Operators of crowded machine rooms need more computing power in each rack, and they need to replace a failed machine without stopping the others. We need a dual-socket blade server: a complete two-processor computer with no fan or power supply of its own. Fourteen stand on edge in a shared chassis, which supplies 12 V, blown air and network links. A technician swaps a blade from the front, without tools, while the chassis runs. On a bench, its memory and disks are also changed without tools.

The room is dry and indoors. At each side of the bay's mouth a fixed lip stands just outside the blade's width. This is a mid-priced product: buyers compare prices, but downtime costs them more. We assemble boards and complete machines ourselves, and buy from the usual trade suppliers of sheet metal, castings, mouldings, machined and turned parts, extrusions, springs, cables and electronics.

| Item | Target or limit |
|---|---|
| Volume | 100,000 a year |
| Slot pitch | 30 mm, without rubbing |
| Guided edges | 245 mm across, 8 mm high |
| Front face to midplane connector mouths | 449.5 mm |
| Midplane connectors | two groups 145 mm apart; up to 180 N in all to mate or part |
| Stand-out before the front face, in service | 40 mm at most |
| Hand force | 30 N a hand at most |
| Mass | 5.5 kg at most |
| Supply | two 12 V feeds, either able to carry the blade; 350 W at most |
| Air | 12.5 l/s at 10 to 35 °C; rise 25 K at most |
| Processors | two, 604-pin, 103 W; case 80 °C at most; lid pressed with 130 to 250 N |
| Memory | four modules, 133.35 x 30 mm |
| Disks | two, 69.85 x 100.45 x 15 mm |
| Fibre Channel | two ports, sending and receiving, to the midplane |

## Design

**Twenty-two millimetres above the board**

I make the closed blade 29 mm thick, which leaves 1 mm to its neighbour. The cover's roof takes 0.8 mm. The board is 2 mm thick and its top lies 6 mm above the tray's underside, so 22.2 mm remain for everything on it.

A 30 mm memory module cannot stand upright in that. In sockets at 25 degrees its upper edge comes to 9.5 + 30 sin 25° + 0.6 = 22.8 mm above the underside, 5.4 mm below the roof. Two 15 mm disks cannot be stacked either, so they lie next to each other at the rear. Their undersides are 5.6 mm above the board, and low chips can sit beneath them.

The processors could stand one behind the other, but the second would breathe warmed air. Even with both lanes' air, about 9.2 l/s, the first adds 103 / (1.2 x 9.2) = 9 K. I put them abreast. Their sinks are 91.6 mm wide and 2.4 mm apart, and both get inlet air. One processor regulator lies in the lane beside them and the other behind. The Fibre Channel controller goes on a card 12 mm above the main board, so the board below stays usable.

**Turning 180 N into a light push**

A straight push would need 90 N from each hand, three times the limit. One lever at one edge would cock the blade, because the connector groups are 145 mm apart. I use two cam levers, each with a hook that draws the blade in and a heel that throws it out. The hook's tip is 19.3 mm from the rivet and the hand about 85 mm, so seating takes 90 x 19.3 / 85 = 20 N at worst. The heel reaches 21 mm from the rivet, which gives 22 N on the way out, both before friction.

The levers are zinc die castings. Hook, heel, hollow handle and catch pocket come in one piece 4.1 mm thick, which a flat stamping could not give. They lie in the lowest 4.5 mm, under the front frame, and leave the height above for air. The grille has 158 hexagonal holes, 4.2 mm across flats, with 2,410 mm² open. At 12.5 l/s the air passes them at about 5 m/s.

An acetal catch in each handle hooks behind a headed keeper pin. The finger that rocks it free pulls the same way as the hand that opens the lever. I estimate 5 N for that finger. A stop pin ends the swing at 90 degrees, and a wave washer keeps the open lever where it is put.

The levers, grille and panel form a front that is built on the bench and clicks onto the tray. When the blade is pushed home, slots in the frame's tongue bear on two standoffs. When it is drawn out, a lance on each side arm pulls on a window in the tray's wall. That lance is 8.9 x 1.2 mm and its load lies about 1.8 mm off its middle line: 90 / 10.7 + 90 x 1.8 / 2.14 = 84 MPa. At 200 N a side it would reach about 187 MPa, close to the yield of soft 304 stainless. I keep the lance so that a fingertip can free the front, but its strip must be ordered in a harder temper.

**Pressing and cooling the processors**

If plain screws clamped the sinks, the force would depend on the screwdriver and the board would bend. Instead, two shoulder screws a sink seat on posts in a steel backing plate, and springs set the load. Each screw has a coil of about 78 N under an arched leaf of about 8 N, so each processor gets about 172 N. Over a stack error of 0.5 mm either way the coils change this by about 22 N and the leaves by about 6 N. The 2 mm plate sees 86 x (42 - 13.5) / 33 = 74 MPa under the socket, or 86 MPa at 200 N. DX51D guarantees no yield, so the order must set one above that.

The sink's base is only 2.5 mm thick and spreads heat from a 31 mm lid to 91.6 mm. Aluminium has about half the conductivity of copper and would double the temperature drop along the base, so base and fins are copper, about half a kilogram a sink. The fins are 0.4 mm thick at 1.6 mm pitch, stamped, zipped together and soldered on. Ahead of the base they reach down almost to the board and catch the air that would slip beneath.

Three cooler chips get sawn aluminium extrusions. Two are held by wire clips and one by its adhesive pad. The regulator sinks have fins and screw feet on a strip 8.5 mm wide, so they are die-cast. One foam strip shuts the way under the board, and another, ahead of the sinks, keeps the processors' air out of the regulator's lane.

**The box and the bench work**

Tray, cover, frame, arms, backing plates and disk trays come from progressive dies, which the volume pays for. Each keeps one thickness, with inside bend radii of one thickness. The tray is 1 mm galvanised steel with folded rails; cover and frame are 0.8 mm. The arms are 1.2 mm stainless.

Screws would hold the cover, but they need a tool. Its rear slots hook on two plungers instead, and two moulded latches click into the tray's walls. Sixteen strip springs earth its skirts.

Each disk's four screws drop into L-shaped slots and slide 5 mm to the connector, where a leaf snaps over one head. Behind x = 151 the tray's wall is only 21.5 mm high, so a finger can push the disk's end.

Bezel, cover latches, door, cap and lever catches are injection moulded. In the bezel and the cap, the faces where steel shuts on steel lean 3 degrees. The silicone keypad is compression moulded. Rivets and pins, except the bought door pin, are cold-headed and staked, films and foams are cut with steel-rule dies, and coils and clips are formed from wire. Sockets, connectors, standoffs, plungers, screws, rings, chips, memory and disks are bought.

Assembly starts with the main board: solder, press in the midplane connectors, fit the small sinks and put the backing plates beneath. Standoffs, plungers and wall pins go into the tray, then the insulating film. The board drops straight in and is screwed down with the disk trays. Processors, sinks, memory, disks, cap and card follow. The finished front clicks on, its cable is connected, and the cover closes the blade for test.

**Against the brief**

- Volume: the tooling suits it, but its yearly output and the cost are not yet worked out.
- Pitch: 29 mm thick leaves 1 mm, but the front gasket can bow the roof by up to 0.5 mm; sheet flatness and guide play must be shown to fit in the rest.
- Guided edges: met, 245 mm across and 8 mm high.
- Connector depth and spacing: met, 449.5 and 145 mm.
- Stand-out: met, about 35 mm at the shut levers.
- Hand force: 20 N in and 22 N out by geometry; friction is to be tested.
- Mass: met, about 4.5 kg by estimate.
- Supply: about 300 W, or 25 A, within the 40 A rating of each power connector. Each feed needs its own fuses, switch and diode; running on one feed is to be tested.
- Air: 300 / (1.2 x 12.5) = 20 K, met if the chassis drives that flow through the blade; to be tested.
- Processor clamping: about 144 to 200 N from stack error, against 130 to 250 N; the springs' own load tolerance must still be added; to be tested.
- Processor case: I estimate 70 °C at a 35 °C inlet; to be tested.
- Memory and disks: four sockets and two bays, worked by hand. Memory is met. Disks stay open: fitting a spare's four side screws takes a key, so the buyer must agree to stock spares with them fitted, or the tray must hold a bare disk.
- Live swap without tools: the mechanism provides it; the feeds' switches, fuses and diodes aren't in the model yet, and the electrical side is to be tested once they are.
- Fibre Channel: missed so far. The card, its controller and its connectors are placed; the pairs to the midplane must still be completed.
- Network links: not shown; a network controller and its pairs to the midplane must be drawn.

Other weak spots remain. Any chips under the disks will get little air and must cool through the board; their temperature is to be tested. The cover presses its front gasket firmly at the ends but only lightly in the middle; its front edge needs a stiffening bead. The regulators still need their driver supplies and bootstrap parts drawn.

design.py (build123d, millimetres) builds the pieces and their assembly, and ends with product, the parts list, where each made piece names the folder of its shop programs. Its other words: bodies: what moves as one, the first standing still; joins: how the copies of a body hold; joints: a tree, each at 0 in the pose drawn; after: joints that move first; holds_by: the pair that keeps a setting, or hand, or load; lifts_off: kept on by its weight, or free to be pulled out; flexible: thin and springy; stops: copies that meet at the end of a range; springs: their two ends; order: each copy with the way it comes from, and how far; show: about six seconds of the product at work; set: formed after fitting; comes_out: pulls right out; beside: lies by the product; part_of: the larger machine; limbs: a latch, tab or flap that bends as part of its piece; yearly: how many are made in a year; spec: the ratings, loads, sizes and flows of such a product; aside: pushed off its place meanwhile; tools: tool points with their payload. Part 1 of 2:

FILE: design.py
"""x runs from the bezel's face to the rear."""
from math import cos, dist, radians, sin, sqrt, tan

from build123d import *


LENGTH, WIDTH, HEIGHT = 446, 245, 29  # for a bay of 30 pitch
SIDES = (1, -1)  # upper and lower, as the blade stands in its chassis
UP = (Align.CENTER, Align.CENTER, Align.MIN)

# Tray
TRAY_T, FLOOR_FRONT, RAIL_FRONT, RAIL_TOP = 1, 33, 44, 8
WALL_Y, WALL_FRONT, WALL_FOOT, WALL_TOP = 117.5, 37, 10, 25
WALL_IN = WALL_Y - TRAY_T
WALL_STEP, WALL_LOW = 151, 21.5  # behind the step a finger reaches the disks' ends over the wall
LIP_END, LIP_W, EAR_X, EAR_R = 60, 4, 417, 6.8  # the ears are round about the pivot, so that the cover swings over them
DENT_X, DENT_Z, DENT = 95, 17, (30, 5, 2.5)
LATCH_X, LATCH_Z, LATCH_WINDOW = 141, 21, (15, 8)  # the barb bears on the window's upper edge
PIVOT_X, PIVOT_Z, PLUNGER_NECK, PLUNGER_PIN = 437.5, 21, 6.5, 4
WALL_PINS, WALL_PIN_Z = ((240, 1), (339, -1)), 17.5
STANDOFF_D, STANDOFF_H, FILM_T = 5.4, 4, 0.25

# Front frame, its two arms, and bezel
FRAME_T, FRAME_BOTTOM, FRAME_TOP, FRAME_REAR, FRAME_HALF = 0.8, 4.5, 27.5, 29.5, 119
ARM_T, ARM_Y, ARM_ROOT, ARM_FOOT, ARM_LOW, ARM_END = 1.2, 120.9, (4, 20), (28.5, 103), 9.5, 77
ARM_Z, ARM_PLAY, ARM_GAP, ARM_DIMPLE = FRAME_BOTTOM + FRAME_T, 0.1, 0.8, 50  # play to the tray's floor and lip; a dimple spans the gap to its wall
BARB_X, BARB_Z, BARB_L, BARB_W, BARB_RISE, BARB_WINDOW = 68.5, 16.5, 10, 9, 9, 12
TONGUE_END, LOCATORS = 42, [(39, -85), (39, 85)]  # the tongue's slots straddle two standoffs
BEZEL_D, FACE_T, DRAFT = 19, 2, 0.5
SHUT_OFF = 3  # the lean of an edge along which a mould's halves shut on each other
CELL, CELL_PITCH, CELL_ROWS, CELL_COLUMNS, CELL_Y, GRILLE_Z = 4.2, 5, 4, 41, -113, 16
STAKES, STAKE_D = ((0, 1), (0, 20), (0, 39), (3, 1), (3, 20), (3, 39)), 2.4  # row and column of the cells that carry a stud
SEAL, SEAL_AT = (3, 188, 1.2), (30.5, -18)  # the cover squeezes it to 0.7
DAM, DAM_Y = (31, 21.4, 5), 76  # keeps the processors' air out of the regulator's lane
BOARD_SEAL, BOARD_SEAL_X = (5, 224, 4), 46.5  # squeezed to 2.75, it shuts the way under the board

# Control panel
PANEL_Y, PANEL_WINDOW, PANEL_X, PANEL = 107.5, (21, 16.6), 7.5, (20.6, 16.2, 1)  # the board passes the frame's window
KEY_D, KEYS, POWER_KEY = 4.5, ((-5, 4.5), (5, 4.5)), (0, -4.5)  # from the panel's middle
LAMPS, SWITCH_H = [(3 * k, 0) for k in range(-2, 3)], 1.9
PANEL_SCREWS, BOSS_D = ((-6.25, -4.5), (6.25, -4.5)), 4.4
DOOR_AT, DOOR_D, DOOR_PIN, LUG_H = (-2.6, 97), 4.8, 2, 2.5
DOOR_T, DOOR_LOW, DOOR_HIGH, RING_GAP = 2, FRAME_BOTTOM + 0.3, HEIGHT - 0.3, 0.7  # a rubber ring under the knuckle brakes the door
CABLE_Y, CABLE_W, CABLE_T, CABLE_Z, CABLE_X = 104.5, 11, 0.3, 19, 42

# Cam levers: outlines are (x, y, corner radius) about the upper lever's rivet
LEVER_AT, LEVER_LOW, LEVER_WEB, LEVER_TOP, LEVER_SWING = (10, 113), 0.2, 2.1, 4.3, 90
LEVER = [(-8, 18.5, 0.5), (-0.5, 16, 4), (-0.5, 8, 2.5), (8, 8, 5.5), (8, -20, 20), (3, -60, 10), (3, -75.5, 2), (-21, -75, 8),
         (-28.5, -79, 8), (-31.5, -86, 1), (-39, -86.5, 0.5), (-41, -90.5, 2), (-46, -89, 3), (-44, -81.5, 12), (-11, -35.5, 15),
         (-11, -13, 10), (-18.5, -2.5, 10), (-21, 5, 1.5), (-18, 6, 1), (-14.5, 1.5, 2), (-5, 5, 4), (-5, 14, 3)]
CATCH_AT, CATCH_LOW, CATCH_SWING = (-23, -70.5), 2.2, 8
CATCH = [(-37.5, -88, 1), (-29.5, -87.7, 0.5), (-27, -80.5, 9), (-20, -76.7, 9), (-12, -77.3, 10), (6.5, -76.5, 1), (0.8, -70, 0.3),
         (0, -70, 0), (0, -72.6, 0), (-12, -72.6, 1), (-12.5, -57, 2), (-22, -57, 2), (-37.5, -81, 5)]
CATCH_POCKET = [(12, -95, 0), (12, -62, 0), (-3.75, -62, 2), (-3.75, -72.6, 0.3), (-10.8, -72.6, 0.5), (-9.8, -55.5, 2), (-23, -55.5, 2),
                (-40.5, -81, 4), (-40.5, -95, 0)]
KEEPER_AT, STOP_AT, PIN_D, PIN_SHANK = (-2, -70.5), (12.5, -2.5), 3.5, 2.2
SPRING_AT, SPRING_D, SPRING_WIRE, SPRING_L = (-22.5, -61), 2.4, 0.4, 8
SPRING_Z = (LEVER_WEB + CATCH_LOW) / 2
THRUST_D, WAVE_GAP = 13.6, 0.7  # a wave washer presses the lever's boss on the frame: it has no end play, and stays open
# Rivets: steps (diameter, length) from the made head on; the last one is the head that is staked
LEVER_RIVET = ((12, 1), (6.2, 3.3), (4, FRAME_T + ARM_T), (6, 1))
CATCH_RIVET = ((4, 0.6), (2.8, 1.6), (2, 1.2), (3, 0.6))
KEEPER_PIN = ((6.5, 1.6), (PIN_D, 2.6), (PIN_SHANK, FRAME_T), (3.3, 0.6))  # its head lies under the catch's barb
STOP_PIN = ((6, 2.2), (4, FRAME_T + ARM_T), (6, 0.8))
WALL_PIN = ((PIN_D, 2.5), (PIN_SHANK, TRAY_T), (3.3, 0.6))

# Main board
BOARD_FRONT, BOARD_REAR, BOARD_W, BOARD_T, BOARD_HOLE, M3_HOLE = 39, 439.5, 227, 2, 3.7, 3.4
FRONT_NOTCH, REAR_NOTCH = (80, 112), (430.5, 103.5)  # it drops in past the lips and the plungers
TOP = STANDOFF_H + BOARD_T
BOARD_SCREWS = [(111, 109), (312, -109), (415, -109)]
BOARD_SCREWS += [(60, 60), (60, -30), (60, -100), (128, -18), (128, -105), (232, -71), (392, -25)]
PILLARS, PILLAR_H = ((372, -90.5), (354, -107.5)), 12
MIDPLANE_X, MIDPLANE_PITCH, SIGNAL_Y, POWER_Y, BLOCK_L, BLOCK_H = 425, 145, 82.5, 59.5, 24.5, 11
SIGNAL_PINS, POWER_PINS = (2, 2.5, 6, 10, 0.6), (3, 2.5, 4, 4, 1)  # pitches, counts, diameter
PINS_X = 6.5
EXPANSION_AT, EXPANSION = (338.5, -85.5), (38, 24.5, 9)
CAP_LEG, CAP_HOOK_Z, CAP_BARB = (5, 1.1, 8.7), -6.5, 0.6

CPU_X, CPU_YS, SOCKET_H, CPU, LID, CPU_H, THERMAL_T = 92, (29, -65), 3.5, 42.5, 31, 3.5, 0.1  # 604-pin package
CPU_PINS, CPU_HOLLOW, CPU_PITCH = (31, 25), 13, 1.27  # socket 604: the field less its middle and two key pins
POST_Y, POST_D, POST_H, PLATE = 42, 4.2, 8, (50, 93, 2)
PLATE_Z = STANDOFF_H - FILM_T - PLATE[2]
BASE_Z, BASE_T, BASE_FRONT = TOP + SOCKET_H + CPU_H + THERMAL_T, 2.5, -37
FIN_T, FIN_PITCH, FINS, CORNER_FINS, FIN_FRONT, FIN_REAR, FIN_LOW, FIN_TOP, NOTCH = 0.4, 1.6, 46, 6, -59, 50, 7, 27.4, 25
FIN_FOOT, SINK_W = BASE_Z + BASE_T, (FINS + 2 * CORNER_FINS - 1) * FIN_PITCH + FIN_T
LOCKS, LOCK_L = (-29, 28.5, 46.5), 6  # the three rows where the fins hook into each other; between them their tops are open
LEAF_T, LEAF_W, LEAF_R, LEAF_FLAT, LEAF_FOOT, LEAF_END = 0.4, 9, 2.4, 6, 20.5, 24
SHOULDER_D, SHOULDER_L, SHOULDER_HOLE, SCREW_THREAD, RING_Z = 4, 14.5, 4.3, 4.5, 0.6
POST_TOP = PLATE_Z + POST_H
LEAF_Z = POST_TOP + SHOULDER_L - LEAF_T
COIL_D, COIL_WIRE, COIL_L = 8, 1.2, LEAF_Z - FIN_FOOT  # under each leaf

# Chips and their sinks: place, package, sink (length, fins, pitch, fin, base, height)
CHIP_H, PAD, PAD_T = 2.25, 25, 0.25
SINK_Z = TOP + CHIP_H + PAD_T
HUB_AT, HUB, HUB_SINK = (184, 37.5), 42.5, (60, 15, 5, 1.2, 3, 15.5)
BRIDGE_AT, BRIDGE, BRIDGE_SINK = (238.5, 86), 35, (28, 8, 3.8, 1.4, 2, 10.5)
IO_AT, IO, IO_SINK = (341, -45), 31, (31, 10, 3.3, 1.1, 2, 8.5)
CROSS_CUTS, CROSS_PITCH, CROSS_W = 7, 7.5, 1.5
CLIP_R, CLIP_KNEE, CLIP_FINGER, ANCHOR_H, ANCHOR_SPAN, ANCHOR_D = 2, 6, 3, 3.5, 2.8, 0.8
HUB_CLIP, IO_CLIP = (36.5, 29, HUB_SINK[4], 1.5), (21, 23.5, IO_SINK[4], 1.2)  # half span, arm, the base that it lies on, wire
CLIPS = (((HUB_AT[0], HUB_AT[1] - HUB_SINK[2] / 2), HUB_CLIP), (IO_AT, IO_CLIP))
ANCHORS = [(x - s * (span - CLIP_FINGER), y + s * arm) for (x, y), (span, arm, _, _) in CLIPS for s in SIDES]
REGULATORS, VR_L, VR_W, VR_SCREWS = (((97, 91.5), 0), ((148.5, -64.5), -90)), 76, 8.5, (-36, 7.5, 36)
STAGES, STAGE, STAGE_H, VR_PAD_T = [-29.5 + 7.5 * k for k in range(5)] + [14.5 + 7.5 * k for k in range(3)], 5, 1, 0.5

# Memory: 240-contact DIMM, 133.35 x 30 x 1.27, latch notches at 17.8
DIMM, DIMM_NOTCH, DIMM_TILT, DIMM_X, DIMM_Y, DIMM_PITCH, DIMM_Z = (133.35, 30, 1.27), 17.8, 25, 232.5, -104, 23.2, 9.5
DIMM_KEY = 4  # DDR2: 64 and 56 contacts a side at 1.0, and 5.0 across the key
DIMM_CONTACTS = [DIMM_KEY - 65.5 + k + 4 * (k >= 64) for k in range(120)]
DIMM_YS, SLOT_HALF, EJECTOR_AT, EJECTOR_SWING = [DIMM_Y + k * DIMM_PITCH for k in range(4)], 71, (69, 1), 15

# Disks: 2.5 inch form factor, M3 holes at 14 and 90.6 from the connector, in the sides 3 high, underneath 61.72 across
DISK, DISK_HOLES, DISK_HOLE_Z, DISK_ACROSS = (69.85, 100.45, 15), (14, 90.6), 3, 61.72
DISK_XS, DISK_Y, DISK_Z, DISK_TRAVEL, DISK_PLUG = (298.5, 375.5), 10, 11.6, 5, (54, 4, 4.4)
CADDY_T, CADDY_HALF, CADDY_FRONT, CADDY_END, CADDY_TOP, CADDY_FOOT = 0.8, 36, 5, 102.5, 20.5, (7.5, 2.4)
CADDY_SCREWS, CADDY_SLOT, CADDY_EXIT = [(x, y) for x in (-25, 25) for y in (13, 94.5)], 5.9, 6.6
DISK_LEAF_T, DISK_LEAF_START, DISK_LEAF_ROOT, DISK_LEAF_END, DISK_LEAF_FLARE = 0.5, 50, 60, 100, 30

# Fibre Channel card
CARD = [(344, 6, 1), (413, 6, 1), (417, 12, 1), (438.5, 12, 1), (438.5, -97.5, 1), (366, -97.5, 1), (366, -65, 1), (344, -65, 1)]
CARD_T, CARD_Z, FC_AT, FC = 1.6, TOP + PILLAR_H, (392.5, -42), 35
BUS_AT, BUS, LINK_AT, LINK = (388, -14.5), (70, 7), (426, 0), (16, 11)

# Cover
COVER_T, COVER_HALF, SKIRT_FRONT, SKIRT_FOOT, COVER_REAR, COVER_BESIDE = 0.8, 119.5, 40, 9.5, 444, 290
ROOF, SKIRT_IN, ROOF_NOTCH = HEIGHT - COVER_T, COVER_HALF - COVER_T, (440, 99)
SKIRT_WINDOW, SKIRT_SLOT = (405, 17.5, 40, 7), (WALL_PINS[1][0], 8, 21)  # x, z, length, height; x, width, top
DIMPLES, DIMPLE_Z, DIMPLE_D, DIMPLE_H = (207, 377), 16, 3, 1.1  # they centre the cover on the tray's walls
EARTH_XS, EARTH_T, EARTH_Z, EARTH_CREST = (52, 121, 190, 223, 256, 289, 322, 360), 0.1, (9.7, 13.3), 20
FINGERS, FINGER_W, FINGER_PITCH = 3, 4.5, 6.5
LATCH_Y, LATCH_T, LATCH_ROOT, LATCH_END, LATCH_STUDS = 113.2, 3, 180, 202, ((184.5, 110.5), (197.5, 110.5))
PAD_X, PAD_L, PAD_Y, PAD_Z = 162, 14, (118.9, 121.1), (15.5, 24.3)  # the latch's finger pad

MOUNTS = BOARD_SCREWS + list(PILLARS) + [(cx + x, DISK_Y + y) for cx in DISK_XS for x, y in CADDY_SCREWS]
STANDOFFS = MOUNTS + LOCATORS
POSTS = [(CPU_X, y + s * POST_Y) for y in CPU_YS for s in SIDES]
VR_PLACES = [Location((*at, TOP), (0, 0, turn)) for at, turn in REGULATORS]
SIGNAL_BLOCKS, POWER_BLOCKS = ([(MIDPLANE_X, y - k * MIDPLANE_PITCH) for k in range(2)] for y in (SIGNAL_Y, POWER_Y))


def rounded(corners):
    """A polygon of (x, y, radius) corners."""
    with BuildSketch() as sketch:
        with BuildLine():
            Polyline([c[:2] for c in corners], close=True)
        make_face()
        for radius in sorted({c[2] for c in corners} - {0}):
            fillet([v for v in sketch.vertices() if any(r == radius and dist((x, y), (v.X, v.Y)) < 1e-4 for x, y, r in corners)], radius)
    face = sketch.face()
    return face if face.normal_at().Z > 0 else -face


def bent(middle, t, radius=None):
    """The section of a bent sheet about its middle line; the inside radius is one thickness unless given."""
    with BuildSketch() as sketch:
        with BuildLine():
            FilletPolyline(middle, radius=(radius or t) + t / 2)
        trace(line_width=t)
    return sketch.sketch


def block(x, y, z, mode=Mode.ADD):
    """A box between two values on each axis."""
    with Locations((min(x), min(y), min(z))):
        Box(abs(x[1] - x[0]), abs(y[1] - y[0]), abs(z[1] - z[0]), align=Align.MIN, mode=mode)


def emboss(plane, length, width, height, t):
    """Presses a form with a flat, round-ended top and walls of 45 degrees out of the sheet's face that lies in the plane."""
    with BuildSketch() as top:
        Circle(width / 2) if length == width else RectangleRounded(length, width, 0.4 * width)
    for depth, mode in ((0, Mode.ADD), (t, Mode.SUBTRACT)):
        extrude(plane.offset(height - depth) * top.face(), amount=-height, taper=-45, mode=mode)


def handed(part, side):
    return part if side > 0 else part.mirror(Plane.XZ)


def cells(rows):
    """The honeycomb's middles (y, z), by row and column."""
    return {(r, c): (CELL_Y + (c + r % 2 / 2) * CELL_PITCH, GRILLE_Z + (r - (CELL_ROWS - 1) / 2) * CELL_PITCH * sqrt(3) / 2)
            for r in rows for c in range(CELL_COLUMNS)}


VENTS = [at for key, at in cells(range(CELL_ROWS)).items() if key not in STAKES]
STUDS = [cells(range(CELL_ROWS))[key] for key in STAKES]


def make_tray():
    h, rail, wall = TRAY_T / 2, (WIDTH - TRAY_T) / 2, WALL_Y - TRAY_T / 2
    ear_end, ear_top = PIVOT_X + EAR_R, PIVOT_Z + EAR_R
    side = [(rail, h), (rail, RAIL_TOP - h), (wall, RAIL_TOP - h), (wall, ear_top)]
    with BuildPart() as tray:
        with BuildSketch(Plane.YZ.offset(FLOOR_FRONT)):
            add(bent([(s * y, z) for s in SIDES for y, z in side[::-s]], TRAY_T))
        extrude(amount=LENGTH - FLOOR_FRONT)
        with BuildSketch(*(Plane.XZ.offset(s * (WALL_IN + 3.5)) for s in SIDES)):  # the walls' outline
            Rectangle(LENGTH, ear_top, align=Align.MIN)
            add(rounded([(RAIL_FRONT, 0, 0), (LENGTH, 0, 0), (LENGTH, WALL_FOOT, 0), (ear_end, WALL_FOOT + 2, 1), (ear_end, ear_top, EAR_R),
                         (EAR_X + 3, ear_top, 2), (EAR_X - 3, WALL_LOW, 2), (WALL_STEP + 2, WALL_LOW, 1), (WALL_STEP, WALL_TOP, 2),
                         (LIP_END + 2, WALL_TOP, 0.5), (LIP_END + 2, WALL_TOP - 3, 0.5), (LIP_END, WALL_TOP - 3, 0.5), (LIP_END, WALL_TOP - 2, 0),
                         (WALL_FRONT, WALL_TOP - 2, 0), (WALL_FRONT, WALL_FOOT, 1), (RAIL_FRONT, WALL_FOOT, 0.5)]), mode=Mode.SUBTRACT)
        extrude(amount=5, both=True, mode=Mode.SUBTRACT)
        with BuildSketch(Plane.YZ.offset(WALL_FRONT)):  # the lips that hold the frame's arms down
            add(bent([(wall, WALL_TOP - 3), (wall, WALL_TOP - h), (WALL_Y - LIP_W, WALL_TOP - h)], TRAY_T))
            mirror(about=Plane.YZ)
        extrude(amount=LIP_END - WALL_FRONT)
        with BuildSketch(Plane.XZ):
            with Locations((LATCH_X, LATCH_Z - LATCH_WINDOW[1] / 2)):
                RectangleRounded(*LATCH_WINDOW, 0.5)
            with Locations((BARB_X + (BARB_WINDOW - BARB_L) / 2, BARB_Z)):  # a fingertip reaches the barb through it
                RectangleRounded(BARB_WINDOW, BARB_WINDOW, 1)
            with Locations((PIVOT_X, PIVOT_Z)):
                Circle(PLUNGER_NECK / 2)
        extrude(amount=WIDTH, both=True, mode=Mode.SUBTRACT)
        for s in SIDES:
            emboss(Plane((DENT_X, s * WALL_IN, DENT_Z), (1, 0, 0), (0, -s, 0)), *DENT, TRAY_T)
        for x, s in WALL_PINS:
            with Locations(Plane((x, s * wall, WALL_PIN_Z), z_dir=(0, 1, 0))):
                Cylinder(PIN_SHANK / 2 + 0.05, 2 * TRAY_T, mode=Mode.SUBTRACT)
        with Locations(STANDOFFS):
            Hole(STANDOFF_D / 2)
    return tray.part


def make_insulator():
    with BuildPart() as film:
        with BuildSketch():
            half = FRONT_NOTCH[1]
            add(rounded([(TONGUE_END + 1, -half, 3), (REAR_NOTCH[0], -half, 3), (REAR_NOTCH[0], half, 3), (TONGUE_END + 1, half, 3)]))
            for x, y in MOUNTS:
                with Locations((x, y + 5 * (y > 104) - 5 * (y < -104))):
                    SlotOverall(17, 7, rotation=90, mode=Mode.SUBTRACT) if abs(y) > 104 else Circle(3.5, mode=Mode.SUBTRACT)
        extrude(amount=FILM_T)
    return film.part


def make_frame():
    h = FRAME_T / 2
    web, floor, foot = FACE_T + h, FRAME_BOTTOM + h, TRAY_T + h
    with BuildPart() as frame:
        with BuildSketch(Plane.XZ):
            add(bent([(FRAME_REAR, FRAME_TOP - h), (web, FRAME_TOP - h), (web, floor), (FLOOR_FRONT - floor + foot, floor),
                      (FLOOR_FRONT, foot), (TONGUE_END, foot)], FRAME_T))
        extrude(amount=-FRAME_HALF)
        block((BEZEL_D + 0.3, FRAME_REAR - 3), (0, WIDTH / 2), (FRAME_TOP - FRAME_T, FRAME_TOP))
        with Locations((*LEVER_AT, floor)):
            for at, steps in (((0, 0), LEVER_RIVET), (KEEPER_AT, KEEPER_PIN), (STOP_AT, STOP_PIN)):
                with Locations(at):
                    Cylinder(steps[-2][0] / 2 + 0.05, 2 * FRAME_T, mode=Mode.SUBTRACT)
        with BuildSketch(Plane.XY.offset(TRAY_T)):
            with Locations((TONGUE_END, LOCATORS[1][1])):
                SlotCenterToCenter(2 * (TONGUE_END - LOCATORS[1][0]), STANDOFF_D + 0.2)
        extrude(amount=FRAME_T, mode=Mode.SUBTRACT)
        mirror(about=Plane.XZ)
        with Locations((*SEAL_AT, FRAME_TOP - FRAME_T)):  # the seal's ledge
            Box(*SEAL[:2], FRAME_T, align=UP)
        with BuildSketch(Plane.YZ.offset(FACE_T)):
            with Locations(VENTS):
                RegularPolygon(CELL / 2, 6, major_radius=False, rotation=30)
            with Locations(STUDS):
                Circle(STAKE_D / 2 + 0.1)
            with Locations((PANEL_Y, GRILLE_Z)):
                RectangleRounded(*PANEL_WINDOW, 1)
        extrude(amount=FRAME_T, mode=Mode.SUBTRACT)
    return frame.part

def make_arm(side):
    """Its foot doubles the frame under the lever's rivet. Its blade slides in between the tray's floor and lip, and snaps into the wall."""
    h, step, root = ARM_T / 2, TONGUE_END + 1, ARM_Z + 2 * ARM_T
    out, inner, low, high = ARM_Y - h, WALL_IN - ARM_GAP - h, TRAY_T + ARM_PLAY, WALL_TOP - TRAY_T - ARM_PLAY
    with BuildPart() as arm:
        with BuildSketch(Plane.XY):
            add(bent([(ARM_ROOT[0], out), (FRAME_REAR - 0.5, out), (FRAME_REAR - 0.5 + out - inner, inner), (ARM_END, inner)], ARM_T))
        extrude(amount=HEIGHT)
        with BuildSketch(Plane.XZ):
            add(rounded([(ARM_ROOT[0], root, 0), (ARM_ROOT[1], root, 0), (ARM_ROOT[1], ARM_LOW, 1.5), (step, ARM_LOW, 1), (step, low, 1),
                         (ARM_END - 3, low, 2), (ARM_END, low + 1.5, 1), (ARM_END, high - 1, 1), (ARM_END - 3, high, 2), (ARM_ROOT[0], high, 1)]))
        extrude(amount=-WIDTH, mode=Mode.INTERSECT)
        with BuildSketch(Plane.YZ.offset(ARM_ROOT[0])):
            add(bent([(ARM_FOOT[1] + 2, ARM_Z + h), (out, ARM_Z + h), (out, root + 0.2)], ARM_T))
        extrude(amount=ARM_ROOT[1] - ARM_ROOT[0])
        with BuildSketch(Plane.XY.offset(ARM_Z)):
            edge = ARM_Y - 3 * ARM_T
            add(rounded([(ARM_ROOT[0], ARM_FOOT[1], 1), (*ARM_FOOT, 2), (ARM_FOOT[0], edge, 2), (ARM_ROOT[0], edge, 0)]))
        extrude(amount=ARM_T)
        with Locations((*LEVER_AT, ARM_Z)):
            for at, steps in (((0, 0), LEVER_RIVET), (STOP_AT, STOP_PIN)):
                with Locations(at):
                    Cylinder(steps[-2][0] / 2 + 0.05, ARM_T, align=UP, mode=Mode.SUBTRACT)
        with Locations((BARB_X + BARB_L / 2, inner, BARB_Z)):
            Box(BARB_L, 2 * ARM_T, BARB_W, align=(Align.MAX, Align.CENTER, Align.CENTER), mode=Mode.SUBTRACT)
            with Locations(Rot(0, 0, -BARB_RISE) * Pos(0.15, 0)):
                Box(BARB_L + 0.15, ARM_T, BARB_W - 0.1, align=(Align.MAX, Align.CENTER, Align.CENTER))
        emboss(Plane((ARM_DIMPLE, inner + h, BARB_Z), (1, 0, 0), (0, 1, 0)), DIMPLE_D, DIMPLE_D, ARM_GAP, ARM_T)  # earths the front on the wall
    return handed(arm.part, side)


def bezel_hollow():
    with BuildPart() as hollow:
        with BuildSketch(Plane.YZ.offset(FACE_T)):
            RectangleRounded(2 * ARM_Y + 0.2, 2 * FRAME_TOP, 0.5)
        extrude(amount=BEZEL_D - FACE_T, taper=-DRAFT)
    return hollow.part


def bezel_underside():
    """The room under the end walls, whose lower edges rise from the face to the rear."""
    depth = BEZEL_D - FACE_T
    low, rise = FRAME_BOTTOM + depth * tan(radians(DRAFT)), depth * tan(radians(SHUT_OFF))
    with BuildPart() as underside:
        with BuildSketch(Plane.XZ):
            Polygon((FACE_T, -HEIGHT), (BEZEL_D, -HEIGHT), (BEZEL_D, low + rise), (FACE_T, low), align=None)
        extrude(amount=WIDTH, both=True)
    return underside.part


def make_bezel(staked=True):
    panel = Plane((0, PANEL_Y, GRILLE_Z), (0, 1, 0), (1, 0, 0))
    with BuildPart() as bezel:
        with BuildSketch(Plane.YZ.offset(BEZEL_D)):
            with Locations((0, (HEIGHT + FRAME_BOTTOM) / 2)):
                RectangleRounded(WIDTH, HEIGHT - FRAME_BOTTOM, 0.6)
        extrude(amount=-BEZEL_D, taper=DRAFT)
        add(bezel_hollow(), mode=Mode.SUBTRACT)
        add(bezel_underside(), mode=Mode.SUBTRACT)
        with Locations(Plane.YZ.offset(FACE_T)):
            with Locations(STUDS):
                Cylinder(STAKE_D / 2, FRAME_T + (0.8 if staked else 0.8 * 1.5**2), align=UP)
                if staked:
                    with Locations((0, 0, FRAME_T)):
                        Cylinder(1.5 * STAKE_D / 2, 0.8, align=UP)
        with Locations(panel):
            with Locations(KEYS + (POWER_KEY,)):
                Cylinder(KEY_D / 2 + 0.25, FACE_T, align=UP, mode=Mode.SUBTRACT)
            with Locations(LAMPS):
                Cylinder(0.8, FACE_T, align=UP, mode=Mode.SUBTRACT)
            with Locations([(*at, 1.2) for at in PANEL_SCREWS]):
                Cone(BOSS_D / 2, BOSS_D / 2 - 0.1, PANEL_X - 1.2, align=UP)
                Cylinder(0.875, PANEL_X, align=UP, mode=Mode.SUBTRACT)
        for z in (DOOR_LOW, DOOR_HIGH - LUG_H):  # the door's lugs
            with BuildSketch(Plane.YZ):
                with Locations((DOOR_AT[1], z + LUG_H / 2)):
                    Rectangle(5, LUG_H)
            extrude(amount=-DOOR_D - 0.2, taper=1)
        with Locations(DOOR_AT):
            Cylinder(DOOR_PIN / 2, HEIGHT, align=UP, mode=Mode.SUBTRACT)
        for places, depth in ((VENTS, FACE_T), ([*cells([CELL_ROWS]).values()], FACE_T / 2)):  # the top row is blind and scallops the edge
            with BuildSketch(Plane.YZ):
                with Locations(places):
                    RegularPolygon(CELL / 2, 6, major_radius=False, rotation=30)
            extrude(amount=depth, mode=Mode.SUBTRACT)
    return bezel.part


def make_door():
    """About its hinge. It covers the power key; the other two keys stand through it, and the lamps shine through."""
    front, low, high, end = -DOOR_D - DOOR_AT[0], DOOR_LOW, DOOR_HIGH, WIDTH / 2 - DOOR_AT[1]
    face = Plane.YZ.offset(front)
    with BuildPart() as door:
        with BuildSketch(face):
            add(rounded([(3.5, low, 1), (end, low, 1), (end, high, 1), (3.5, high, 1)]))
        extrude(amount=DOOR_D, taper=1)
        with BuildSketch(face.offset(DOOR_T)):
            add(rounded([(2, low + 1.5, 0.5), (end - 1.5, low + 1.5, 0.5), (end - 1.5, high - 1.5, 0.5), (2, high - 1.5, 0.5)]))
        extrude(amount=DOOR_D, taper=-1, mode=Mode.SUBTRACT)
        with BuildSketch(Plane.XY.offset(low + LUG_H + RING_GAP)):  # knuckle, and the heel that stops it at 90 degrees
            Circle(-front)
            Rectangle(-front, -2 * front, align=(Align.MAX, Align.CENTER))
            add(rounded([(front, DOOR_AT[0], 0), (front + DOOR_T, DOOR_AT[0], 0), (front + DOOR_T, 4, 0), (front, 4, 0)]))
        extrude(amount=high - low - 2 * LUG_H - RING_GAP)
        with BuildSketch(Plane.XY.offset(GRILLE_Z - 4)):  # finger tab
            add(rounded([(front, end - 2, 0), (front - 2.5, end + 2, 0.5), (front, end + 3.5, 0), (front + 2, end - 0.5, 0), (front + 1.5, end - 2, 0)]))
        extrude(amount=10)
        Cylinder(DOOR_PIN / 2 + 0.1, HEIGHT, align=UP, mode=Mode.SUBTRACT)
        with Locations(Plane((front, PANEL_Y - DOOR_AT[1], GRILLE_Z), (0, 1, 0), (1, 0, 0))):
            with Locations(KEYS):
                Cylinder(KEY_D / 2 + 1, DOOR_T, align=UP, mode=Mode.SUBTRACT)
    return door.part


def make_keypad():
    """z points to the rear, from the back of the bezel's face. The mat springs each key back."""
    size, room = (PANEL_WINDOW[0] - 0.4, PANEL_WINDOW[1] - 0.4), PANEL_X - FACE_T
    with BuildPart() as keypad:
        with BuildSketch():
            RectangleRounded(*size, 1)
        extrude(amount=room)
        with BuildSketch(Plane.XY.offset(0.8)):
            RectangleRounded(size[0] - 2, size[1] - 2, 0.5)
        extrude(amount=room, mode=Mode.SUBTRACT)
        with BuildSketch():
            with Locations(PANEL_SCREWS):
                Circle(BOSS_D / 2 + 0.05)
        extrude(amount=room, mode=Mode.SUBTRACT)
        for places, out in ((KEYS, DOOR_D + 1.5), ([POWER_KEY], 2)):
            with BuildSketch():
                with Locations(places):
                    Circle(KEY_D / 2)
            extrude(amount=-FACE_T - out, taper=1)
            with Locations(places):
                Cylinder(1.2, room - SWITCH_H - 0.3, align=UP)
        with Locations([(*at, -FACE_T) for at in LAMPS]):  # light guides
            Cone(0.6, 0.7, FACE_T, align=UP)
        with Locations(LAMPS):
            Cone(0.9, 0.8, room - 1.5, align=UP)
    return keypad.part


def make_panel_board():
    with BuildPart() as board:
        with BuildSketch():
            RectangleRounded(*PANEL[:2], 1)
            with Locations(PANEL_SCREWS):
                Circle(1.2, mode=Mode.SUBTRACT)
        extrude(amount=PANEL[2])
    return board.part


def make_cable_socket(length):
    """Its mouth is at x = 0."""
    with BuildPart() as socket:
        block((0, length), (-7, 7), (-1.25, 1.25))
        block((0, 3), (-CABLE_W / 2, CABLE_W / 2), (0.02 - CABLE_T / 2, CABLE_T / 2 - 0.02), Mode.SUBTRACT)
    return socket.part


def make_cable():
    """Its hump lets the front be drawn 12 forward."""
    start, low = PANEL_X + PANEL[2] + 1, TOP + 1.25
    with BuildPart() as cable:
        with BuildSketch(Plane.XZ):
            add(bent([(start, CABLE_Z), (16, CABLE_Z), (17, 8), (23, 8), (25, 22), (31, 22), (36, low), (CABLE_X + 3, low)], CABLE_T, 2))
        extrude(amount=CABLE_W / 2, both=True)
    return cable.part


def spring_seat(start, end):
    r = SPRING_D / 2 + 0.1
    block((SPRING_AT[0] + start, SPRING_AT[0] + end), (SPRING_AT[1] - r, SPRING_AT[1] + r), (SPRING_Z - r, SPRING_Z + r), Mode.SUBTRACT)


def keeper_room():
    """Under the handle, for the keeper pin's head."""
    r = KEEPER_PIN[0][0] / 2 + 0.4
    return Pos(KEEPER_AT) * rounded([(-r, r, r), (-r, -3 * r, 0), (3 * r, -3 * r, 0), (3 * r, r, 0)])


def make_lever(side):
    """The hook draws the blade home behind the bay's lip; the heel throws it out."""
    with BuildPart() as lever:
        extrude(Pos(0, 0, LEVER_LOW) * rounded(LEVER), amount=LEVER_TOP - LEVER_LOW)
        draft(lever.faces().filter_by(Axis.Z, reverse=True), Plane.XY.offset(LEVER_WEB), 1.5)
        extrude(Pos(0, 0, LEVER_WEB) * rounded(CATCH_POCKET), amount=LEVER_TOP, mode=Mode.SUBTRACT)
        extrude(keeper_room(), amount=LEVER_WEB, mode=Mode.SUBTRACT)
        spring_seat(-0.5, SPRING_L)
        with Locations((0, 0, LEVER_TOP)):
            Cylinder(THRUST_D / 2, FRAME_BOTTOM - LEVER_TOP, align=UP)
        with Locations(Plane((0, 0, LEVER_LOW), z_dir=(0, 0, -1))):
            CounterBoreHole(LEVER_RIVET[1][0] / 2 + 0.1, LEVER_RIVET[0][0] / 2 + 0.2, LEVER_RIVET[0][1] + WAVE_GAP)
        with Locations(Plane((*CATCH_AT, LEVER_LOW), z_dir=(0, 0, -1))):
            CounterBoreHole(CATCH_RIVET[2][0] / 2 + 0.05, 2, LEVER_WEB - LEVER_LOW - CATCH_RIVET[2][1])
    return handed(lever.part, side)


def make_catch(side):
    """The finger in the handle's hollow rocks its barb off the keeper pin."""
    with BuildPart() as catch:
        extrude(Pos(0, 0, CATCH_LOW) * rounded(CATCH), amount=LEVER_TOP - CATCH_LOW)
        spring_seat(0, SPRING_L + 0.5)
        with Locations((*CATCH_AT, LEVER_TOP)):
            CounterBoreHole(CATCH_RIVET[1][0] / 2 + 0.1, CATCH_RIVET[0][0] / 2 + 0.2, CATCH_RIVET[0][1] + 0.1)
    return handed(catch.part, side)


def make_coil(outer, wire, length):
    return make_sleeve(outer, outer - 2 * wire, length)


def make_rivet(steps):
    with BuildPart() as rivet:
        z = 0
        for d, length in steps:
            with Locations((0, 0, z)):
                Cylinder(d / 2, length, align=UP)
            z += length
    return rivet.part


def pin_grid(pins, x=0, y=0):
    return [(x + PINS_X + (i - (pins[2] - 1) / 2) * pins[0], y + (j - (pins[3] - 1) / 2) * pins[1]) for i in range(pins[2]) for j in range(pins[3])]


def board_outline():
    (x0, y0), (x1, y1), half = FRONT_NOTCH, REAR_NOTCH, BOARD_W / 2
    side = [(BOARD_FRONT, y0, 2), (x0, y0, 1), (x0 + 2, half, 1), (x1, half, 1), (x1, y1, 1), (BOARD_REAR, y1, 1)]
    return [(x, s * y, r) for s in SIDES for x, y, r in side[::s]]


def make_main_board():
    with BuildPart() as board:
        with BuildSketch():
            add(rounded(board_outline()))
            holes = [(MOUNTS, BOARD_HOLE), (POSTS, POST_D + 0.3),
                     ([(x, y + s * ANCHOR_SPAN / 2) for x, y in ANCHORS for s in SIDES], ANCHOR_D + 0.2),
                     ([tuple((place * Pos(x, 0)).position)[:2] for place in VR_PLACES for x in VR_SCREWS], 2.2),
                     ([p for at in SIGNAL_BLOCKS for p in pin_grid(SIGNAL_PINS, *at)], SIGNAL_PINS[4]),
                     ([p for at in POWER_BLOCKS for p in pin_grid(POWER_PINS, *at)], POWER_PINS[4])]
            for places, d in holes:
                with Locations(places):
                    Circle(d / 2, mode=Mode.SUBTRACT)
        extrude(amount=BOARD_T)
    return board.part


def make_midplane_block(width, pins):
    with BuildPart() as body:
        block((0, BLOCK_L), (-width / 2, width / 2), (0, BLOCK_H))
        with Locations([(*at, -1.8) for at in pin_grid(pins)]):
            Cylinder(pins[4] / 2 + 0.02, 1.8, align=UP)  # compliant pins, tight in their holes
    return body.part


def make_signal_block():
    with BuildPart() as body:
        add(make_midplane_block(30, SIGNAL_PINS))
        with Locations((0, 0, BLOCK_H)):  # the grooves between its wafers
            with Locations((BLOCK_L - 5, 0), (5, 0)):
                with GridLocations(0, 2, 1, 13):
                    Box(10, 0.8, 2, mode=Mode.SUBTRACT)
        block((BLOCK_L - 5, BLOCK_L), (-12.5, 12.5), (1.5, BLOCK_H - 2.5), Mode.SUBTRACT)
        block((BLOCK_L - 4, BLOCK_L), (8.5, 14), (0, BLOCK_H), Mode.SUBTRACT)  # the key beside its guide ear
    return body.part


def make_power_block():
    with BuildPart() as body:
        add(make_midplane_block(13, POWER_PINS))
        with Locations(Plane((BLOCK_L, -2.5, BLOCK_H / 2), z_dir=(1, 0, 0))):  # takes the midplane's guide pin first
            CounterSinkHole(2, 3.5, 14, 60)
        for y in (2.2, 4.4):  # return and 12 V blades
            block((BLOCK_L - 9, BLOCK_L), (y, y + 1), (2, BLOCK_H - 2), Mode.SUBTRACT)
        block((0, 5), (0, 1.5), (BLOCK_H - 1, BLOCK_H), Mode.SUBTRACT)
    return body.part


def pin_field():
    with BuildSketch() as field:
        Rectangle(*(CPU_PITCH * n for n in CPU_PINS))
        Rectangle(CPU_PITCH * CPU_HOLLOW, CPU_PITCH * CPU_HOLLOW, mode=Mode.SUBTRACT)
    return field.face()


def make_cpu_socket():
    with BuildPart() as socket:
        block((-27, 33), (-27, 27), (0, SOCKET_H))
        block((25, 33), (-27, 27), (0, SOCKET_H + 2))
        extrude(Pos(0, 0, SOCKET_H) * pin_field(), amount=-2, mode=Mode.SUBTRACT)
        block((-25, 31), (27, 29), (1.5, SOCKET_H))  # its lever, locked
    return socket.part


def make_processor():
    with BuildPart() as cpu:
        Box(CPU, CPU, 1.3, align=UP)
        Box(LID, LID, CPU_H, align=UP)
        extrude(pin_field(), amount=-1.9)
    return cpu.part


def make_backing(thickness):
    with BuildPart() as plate:
        with BuildSketch():
            x, y = PLATE[0] / 2, PLATE[1] / 2
            add(rounded([(sx * a, sy * b, 3) for sx, sy, way in ((1, 1, 1), (-1, 1, -1), (-1, -1, 1), (1, -1, -1)) for a, b in ((x, 26), (9, y))[::way]]))
            with Locations((0, POST_Y), (0, -POST_Y)):
                Circle(POST_D / 2, mode=Mode.SUBTRACT)
        extrude(amount=thickness)
    return plate.part


def make_sink_base(stock=0):
    """stock: what the blank has more on its underside, which is cut flat before the holes are drilled."""
    with BuildPart() as base:
        with BuildSketch(Plane.XY.offset(BASE_T)):
            with Locations(((BASE_FRONT + FIN_REAR) / 2, 0)):
                RectangleRounded(FIN_REAR - BASE_FRONT, SINK_W, 1.5)
        extrude(amount=-BASE_T - stock)
        if not stock:
            with Locations((0, POST_Y), (0, -POST_Y)):
                Hole(SHOULDER_HOLE / 2)
    return base.part


def fin_plate(front, rear):
    """A fin's outline and flanges. In front of the base it reaches down to the board, so that the air under the base passes fins too."""
    step = BASE_FRONT - 0.3
    lower = [(front, FIN_LOW), (step, FIN_LOW), (step, FIN_FOOT)] if front < step else [(front, FIN_FOOT)]
    roof = [((x - LOCK_L / 2, FIN_TOP), (x + LOCK_L / 2, FIN_TOP)) for x in LOCKS if front < x < rear]
    feet = [((max(front, BASE_FRONT + 1), FIN_FOOT), (rear, FIN_FOOT))] + [lower[:2]] * (front < step)
    return lower + [(rear, FIN_FOOT), (rear, FIN_TOP), (front, FIN_TOP)], feet + roof


def make_fin_pack(front, rear, count):
    """The plates lie in x, y and are stacked along z."""
    outline, flanges = fin_plate(front, rear)
    with BuildPart() as pack:
        with BuildSketch(*[Plane.XY.offset(k * FIN_PITCH) for k in range(count)]):
            Polygon(*outline, align=None)
        extrude(amount=FIN_T)
        for (start, y), (end, _) in flanges:
            block((start, end), (y, y + FIN_T if y < FIN_TOP else y - FIN_T), (0, (count - 1) * FIN_PITCH + FIN_T))
    return pack.part


def make_sink_spring():
    """It arches over the coil, whose top is z = 0, and keeps the screw upright."""
    slope = 0.4
    for _ in range(5):  # the rounded feet stand on the base
        drop = COIL_L + (LEAF_R + LEAF_T / 2) * (sqrt(1 + slope**2) - 1)
        slope = drop / (LEAF_FOOT - LEAF_FLAT)
    half = [(LEAF_FLAT, 0), (LEAF_FOOT, -drop), (LEAF_END, -drop + slope * (LEAF_END - LEAF_FOOT))]
    with BuildPart() as leaf:
        with BuildSketch(Plane.XZ):
            add(bent([(s * x, z + LEAF_T / 2) for s in (-1, 1) for x, z in half[::s]], LEAF_T, LEAF_R))
        extrude(amount=LEAF_W / 2, both=True)
        Hole(SHOULDER_HOLE / 2)
    return leaf.part


def make_sink_screw():
    """Its shoulder seats on z = 0; the groove takes a DIN 6799 ring under the sink's base."""
    with BuildPart() as screw:
        with Locations((0, 0, SHOULDER_L)):
            add(make_pan_screw(3, SHOULDER_L + SCREW_THREAD, 7.5, 2.4))
        Cylinder(SHOULDER_D / 2, SHOULDER_L, align=UP)
        with Locations((0, 0, RING_Z - 0.02)):
            add(make_sleeve(SHOULDER_D, 3.2, 0.64), mode=Mode.SUBTRACT)
    return screw.part


def make_e_ring():
    with BuildPart() as ring:
        add(make_sleeve(7, 3.2, 0.6))
        block((0, 4), (-1.35, 1.35), (0, 0.6), Mode.SUBTRACT)
    return ring.part


def sink_section(sink):
    """An extruded comb, as (y, z, corner radius)."""
    _, fins, pitch, t, base, height = sink
    comb = [corner for k in range(fins) for y in [((fins - 1) / 2 - k) * pitch]
            for corner in ((y + t / 2, base, 0.4), (y + t / 2, height, 0.4), (y - t / 2, height, 0.4), (y - t / 2, base, 0.4))]
    return [(comb[0][0], 0, 0.4)] + comb[1:-1] + [(comb[-1][0], 0, 0.4)]

def make_chip_sink(sink, cuts=0):
    with BuildPart() as part:
        extrude(Plane.YZ * rounded(sink_section(sink)), amount=sink[0] / 2, both=True)
        if cuts:
            with Locations((0, 0, sink[4] + 0.5)):
                with GridLocations(CROSS_PITCH, 0, cuts, 1):
                    Box(CROSS_W, WIDTH, HEIGHT, align=UP, mode=Mode.SUBTRACT)
    return part.part


def clip_path(clip):
    """A Z of wire across the sink's base; z = 0 is the board. Each arm is sprung down beside its anchor, and its finger hooks sideways into the hoop."""
    span, arm, base, wire = clip
    high, low, hoop = SINK_Z - TOP + base + wire / 2, ANCHOR_H - (ANCHOR_D + wire) / 2, span - CLIP_FINGER
    half = [(span, 0, high), (span, -CLIP_KNEE, low), (span, -arm, low), (hoop - 1, -arm, low), (hoop - 2.8, -arm, low + 1)]
    return [(s * x, s * y, z) for s in (-1, 1) for x, y, z in half[::s]]


def make_wire(path, d, radius):
    with BuildPart() as wire:
        with BuildLine() as line:
            FilletPolyline(path, radius=radius)
        with BuildSketch(Plane(line.wire() @ 0, z_dir=line.wire() % 0)):
            Circle(d / 2)
        sweep(path=line.wire())
    return wire.part


def make_anchor():
    y = ANCHOR_SPAN / 2
    with BuildPart() as anchor:
        add(make_wire([(0, -y, -BOARD_T), (0, -y, ANCHOR_H), (0, y, ANCHOR_H), (0, y, -BOARD_T)], ANCHOR_D, 1))
        with Locations((0, -y), (0, y)):  # collars set its height on the board
            Cylinder(0.9, 0.5, align=UP)
    return anchor.part


def make_regulator_sink(tapped=True):
    """Three tapped feet stand on the board; its base lies on the pad over the power stages."""
    low, base, land, top, pitch = STAGE_H + VR_PAD_T, 3.3, 5, 8.5, 3
    fins = [x for x in (pitch * (k - 11.5) for k in range(24)) if all(abs(x - screw) > 2.5 for screw in VR_SCREWS)]
    with BuildPart() as sink:
        with BuildSketch(Plane.XY.offset(low)):
            RectangleRounded(VR_L, VR_W, 0.8)
        extrude(amount=base - low, taper=2)
        with BuildSketch(Plane.XY.offset(base)):
            with Locations([(x, 0) for x in fins]):
                Rectangle(1.4, VR_W - 0.2)
        extrude(amount=top - base, taper=2)
        with Locations([(x, 0) for x in VR_SCREWS]):
            Cone(1.8, 1.9, low, align=UP)
            with Locations((0, 0, base)):
                Cone(1.9, 1.8, land - base, align=UP)
            if tapped:
                Hole(1)
    return sink.part


def make_regulator_pad():
    with BuildPart() as pad:
        with BuildSketch():
            Rectangle(66, VR_W - 1)
            with Locations((VR_SCREWS[1], 0)):
                Circle(2.1, mode=Mode.SUBTRACT)
        extrude(amount=VR_PAD_T)
    return pad.part


def make_memory_socket():
    """In the module's plane: x along its edge, y up its face."""
    board = Rot(-DIMM_TILT, 0, 0) * Pos(0, 0, TOP - DIMM_Z)
    with BuildPart() as socket:
        block((-SLOT_HALF, SLOT_HALF), (-4, 3.3), (-3.2, 3.2))
        for s in SIDES:
            block((s * 64, s * SLOT_HALF), (-4, 11), (-3.2, 3.2))
        with Locations(board):
            Box(2 * SLOT_HALF, 7, 2, align=UP)
            with Locations([(x + 0.5, -6) for x in DIMM_CONTACTS[::2]]):  # solder tails, in pairs
                Box(1, 6, 1.5, align=UP)
        split(bisect_by=Plane(board))
        block((-DIMM[0] / 2 - 0.15, DIMM[0] / 2 + 0.15), (0, 11), (-0.7, 0.7), Mode.SUBTRACT)
        for s in SIDES:
            block((s * 66.8, s * SLOT_HALF), (-1, 11), (-1.6, 1.6), Mode.SUBTRACT)
            with Locations((s * EJECTOR_AT[0], EJECTOR_AT[1])):
                Cylinder(1.05, 5.4, mode=Mode.SUBTRACT)
    return socket.part


def make_memory_latch():
    """About its pivot."""
    with BuildPart() as latch:
        extrude(rounded([(-1.8, -1.8, 1.7), (1.8, -1.8, 1.7), (1.8, 11, 0), (-1.8, 11, 0)]), amount=1.5, both=True)
        extrude(rounded([(-1.8, 10.5, 0), (2.5, 10.5, 1), (6.5, 16, 1), (6.5, 21, 1), (-1.8, 19, 0), (-1.8, 17.8, 0), (-4.6, 17.8, 0.5),
                         (-4.6, 15.2, 0.5), (-1.8, 15.2, 0)]), amount=2.5, both=True)
        Cylinder(1, 5.2)
    return latch.part


def make_memory_module():
    with BuildPart() as module:
        with BuildSketch():
            Rectangle(*DIMM[:2], align=(Align.CENTER, Align.MIN))
            with Locations([(s * DIMM[0] / 2, DIMM_NOTCH) for s in SIDES]):
                RectangleRounded(6, 4, 1, mode=Mode.SUBTRACT)
            with Locations((DIMM_KEY, 0)):
                SlotOverall(8, 1.5, rotation=90, mode=Mode.SUBTRACT)
        extrude(amount=DIMM[2] / 2, both=True)
        with Locations((0, 17, -DIMM[2] / 2 - 0.6)):  # its chips face the board
            with GridLocations(13, 0, 9, 1):
                Box(10, 12, 1.2)
    return module.part


def make_disk():
    """Its connector end is at y = 0."""
    w, l, h = DISK
    lid_screws = [(-29, 8), (31, 4), (-32, 60), (32, 58), (-32, 97), (32, 97)]
    with BuildPart() as disk:
        with BuildSketch():
            RectangleRounded(w, l, 2.5, align=(Align.CENTER, Align.MIN))
        extrude(amount=h - 0.6)
        with BuildSketch(Plane.XY.offset(h - 0.6)):  # the raised field of the lid
            add(rounded([(-12, 2, 20), (26, 2, 3), (33, 10, 3), (33, 52, 2), (28, 54, 2), (28, 63, 2), (33, 65, 2), (33, 91, 2), (26, 97, 2), (-27, 97, 2),
                         (-33, 91, 2), (-33, 67, 2), (-28, 65, 2), (-28, 56, 2), (-33, 54, 2), (-33, 20, 4)]))
        extrude(amount=0.6)
        with BuildSketch(Plane.XY.offset(h)):  # the step pressed into its far corner
            add(rounded([(21, 97, 0), (21, 94, 2), (29.5, 88, 3), (29.5, 68, 1), (25, 68, 0), (25, 66.5, 0), (31, 66.5, 2), (31, 89, 4), (22.5, 95, 1), (22.5, 97, 0)]))
        extrude(amount=-0.4, mode=Mode.SUBTRACT)
        with Locations([(*at, h - 0.6) for at in lid_screws]):
            Cylinder(1.8, 0.5, align=UP)
            with Locations((0, 0, 0.5)):
                Hole(0.7, 0.5)
        block((-3.5, 3.5), (0, 1), (h - 3, h), Mode.SUBTRACT)
        block((-DISK_PLUG[0] / 2 - 0.3, DISK_PLUG[0] / 2 + 0.3), (0, DISK_PLUG[1] + 0.5), (0.7, DISK_PLUG[2] + 1.3), Mode.SUBTRACT)
        chamfer(disk.faces().sort_by(Axis.Y)[0].inner_wires()[0].edges(), 0.5)
        with Locations([Plane((s * w / 2, y, DISK_HOLE_Z), z_dir=(s, 0, 0)) for s in SIDES for y in DISK_HOLES]):
            Hole(1.5, 5)
        with Locations([Plane((s * DISK_ACROSS / 2, y, 0), z_dir=(0, 0, -1)) for s in SIDES for y in DISK_HOLES]):
            Hole(1.25, 1.4)
    return disk.part


def make_disk_socket():
    low = DISK_Z + 1 - TOP
    with BuildPart() as socket:
        block((-30, 30), (-11, -0.5), (0, low + DISK_PLUG[2] + 0.5))
        for s in SIDES:
            block((s * 28, s * 35), (-18, -1.5), (0, low + 1))
            block((s * 28, s * 30), (-9, -5), (low + 1, HEIGHT), Mode.SUBTRACT)
        with Locations((0, -14)):
            with GridLocations(1.27, 0, 40, 1):  # solder tails
                Box(0.6, 6, low, align=UP)
        block((-DISK_PLUG[0] / 2, DISK_PLUG[0] / 2), (-0.5, DISK_PLUG[1]), (low, low + DISK_PLUG[2]))
        chamfer(socket.faces().sort_by(Axis.Y)[-1].edges(), 0.8)
    return socket.part


def make_disk_tray():
    """A frame on four dimples. The disk's screw heads drop into its L-slots and slide to the connector."""
    floor, x, z = TOP + CADDY_FOOT[1], CADDY_HALF - CADDY_T / 2, DISK_Z + DISK_HOLE_Z
    with BuildPart() as tray:
        with BuildSketch(Plane.XZ.offset(-CADDY_FRONT)):
            add(bent([(-x, CADDY_TOP), (-x, floor + CADDY_T / 2), (x, floor + CADDY_T / 2), (x, CADDY_TOP)], CADDY_T))
        extrude(amount=CADDY_FRONT - CADDY_END)
        with BuildSketch():
            with Locations((0, (CADDY_FRONT + CADDY_END) / 2)):
                RectangleRounded(61, 64, 3)
        extrude(amount=HEIGHT, mode=Mode.SUBTRACT)
        with BuildSketch(Plane.YZ):
            for y in DISK_HOLES:
                front, rear, low, high = y - 2.75, y + DISK_TRAVEL + 2.75, z - CADDY_SLOT / 2, z + CADDY_SLOT / 2
                add(rounded([(front, low, 2), (rear, low, 2), (rear, HEIGHT, 0), (rear - CADDY_EXIT, HEIGHT, 0), (rear - CADDY_EXIT, high, 0.5), (front, high, 2)]))
        extrude(amount=WIDTH, both=True, mode=Mode.SUBTRACT)
        for at in CADDY_SCREWS:
            emboss(Plane((*at, floor), (1, 0, 0), (0, 0, -1)), CADDY_FOOT[0], *CADDY_FOOT, CADDY_T)
        with Locations(CADDY_SCREWS):
            Hole(M3_HOLE / 2)
    return tray.part


def make_disk_catch(side):
    """A leaf on the tray's wall. A screw head rides down its flared tab and snaps into its window."""
    x, z = side * (CADDY_HALF + DISK_LEAF_T / 2), DISK_Z + DISK_HOLE_Z
    with BuildPart() as leaf:
        with BuildSketch(Plane.XZ.offset(-DISK_LEAF_START)):
            add(bent([(x, z - 4.6), (x, z + 6), (x + side * 4.5 * tan(radians(DISK_LEAF_FLARE)), z + 10.5)], DISK_LEAF_T, 4 * DISK_LEAF_T))
        extrude(amount=DISK_LEAF_START - DISK_LEAF_END)
        block((0, 2 * x), (0, DISK_HOLES[1] - 4), (z + 4.6, HEIGHT), Mode.SUBTRACT)
        with BuildSketch(Plane.YZ):
            with Locations((DISK_HOLES[1], z)):
                RectangleRounded(5.8, CADDY_SLOT + 0.3, 1)
        extrude(amount=2 * x, mode=Mode.SUBTRACT)
    return leaf.part


def make_card():
    with BuildPart() as card:
        extrude(rounded(CARD), amount=CARD_T)
        with Locations(PILLARS[0]):
            Hole(M3_HOLE / 2)
    return card.part


def make_card_controller():
    with BuildPart() as chip:
        Box(FC, FC, 1, align=UP)
        with BuildSketch():
            Rectangle(FC - 4, FC - 4)
            chamfer(vertices(), 3)
        extrude(amount=CHIP_H)
    return chip.part


def make_stack_socket(length, width, height=9):
    with BuildPart() as socket:
        Box(length, width, height, align=UP)
        with Locations((0, 0, height - 4)):
            Box(length - 3, width - 3, 4, align=UP, mode=Mode.SUBTRACT)
    return socket.part


def make_stack_plug(length, width):
    with BuildPart() as plug:
        block((-length / 2, length / 2), (-width / 2, width / 2), (9, PILLAR_H))
        block((1.5 - length / 2, length / 2 - 1.5), (1.5 - width / 2, width / 2 - 1.5), (5.5, 9))
    return plug.part


def make_expansion_socket():
    with BuildPart() as socket:
        add(make_stack_socket(*EXPANSION))
        for s in SIDES:  # recesses for the cap's barbs
            block((-4, 4), (s * (EXPANSION[1] / 2 - 0.8), s * EXPANSION[1]), (0, EXPANSION[2] + CAP_HOOK_Z), Mode.SUBTRACT)
    return socket.part


def cap_legs(*section):
    """A section of (y, z) corners on both sides of the cap, as wide as a leg, which narrows toward its tip."""
    half, lean = CAP_LEG[0] / 2, tan(radians(SHUT_OFF))
    with BuildPart() as legs:
        with BuildSketch(Plane.YZ):
            Polygon(*section, align=None)
            mirror(about=Plane.YZ)
        extrude(amount=CAP_LEG[0], both=True)
        with BuildSketch(Plane.XZ):
            Polygon(*[(s * (half + z * lean), z) for s in SIDES for z in (-CAP_LEG[2], CAP_LEG[2])[::s]], align=None)
        extrude(amount=EXPANSION[1], both=True, mode=Mode.INTERSECT)
    return legs.part


def cap_windows():
    """The room over each barb, open through the top."""
    y, tip, top = EXPANSION[1] / 2, CAP_HOOK_Z - CAP_BARB - 0.1, 2
    lean = (top - tip) * tan(radians(SHUT_OFF))
    return cap_legs((y - CAP_BARB, tip), (y + 0.2, tip + CAP_BARB + 0.2), (y + 0.35, top), (y - 1.5, top), (y - 1.5 + lean, tip))
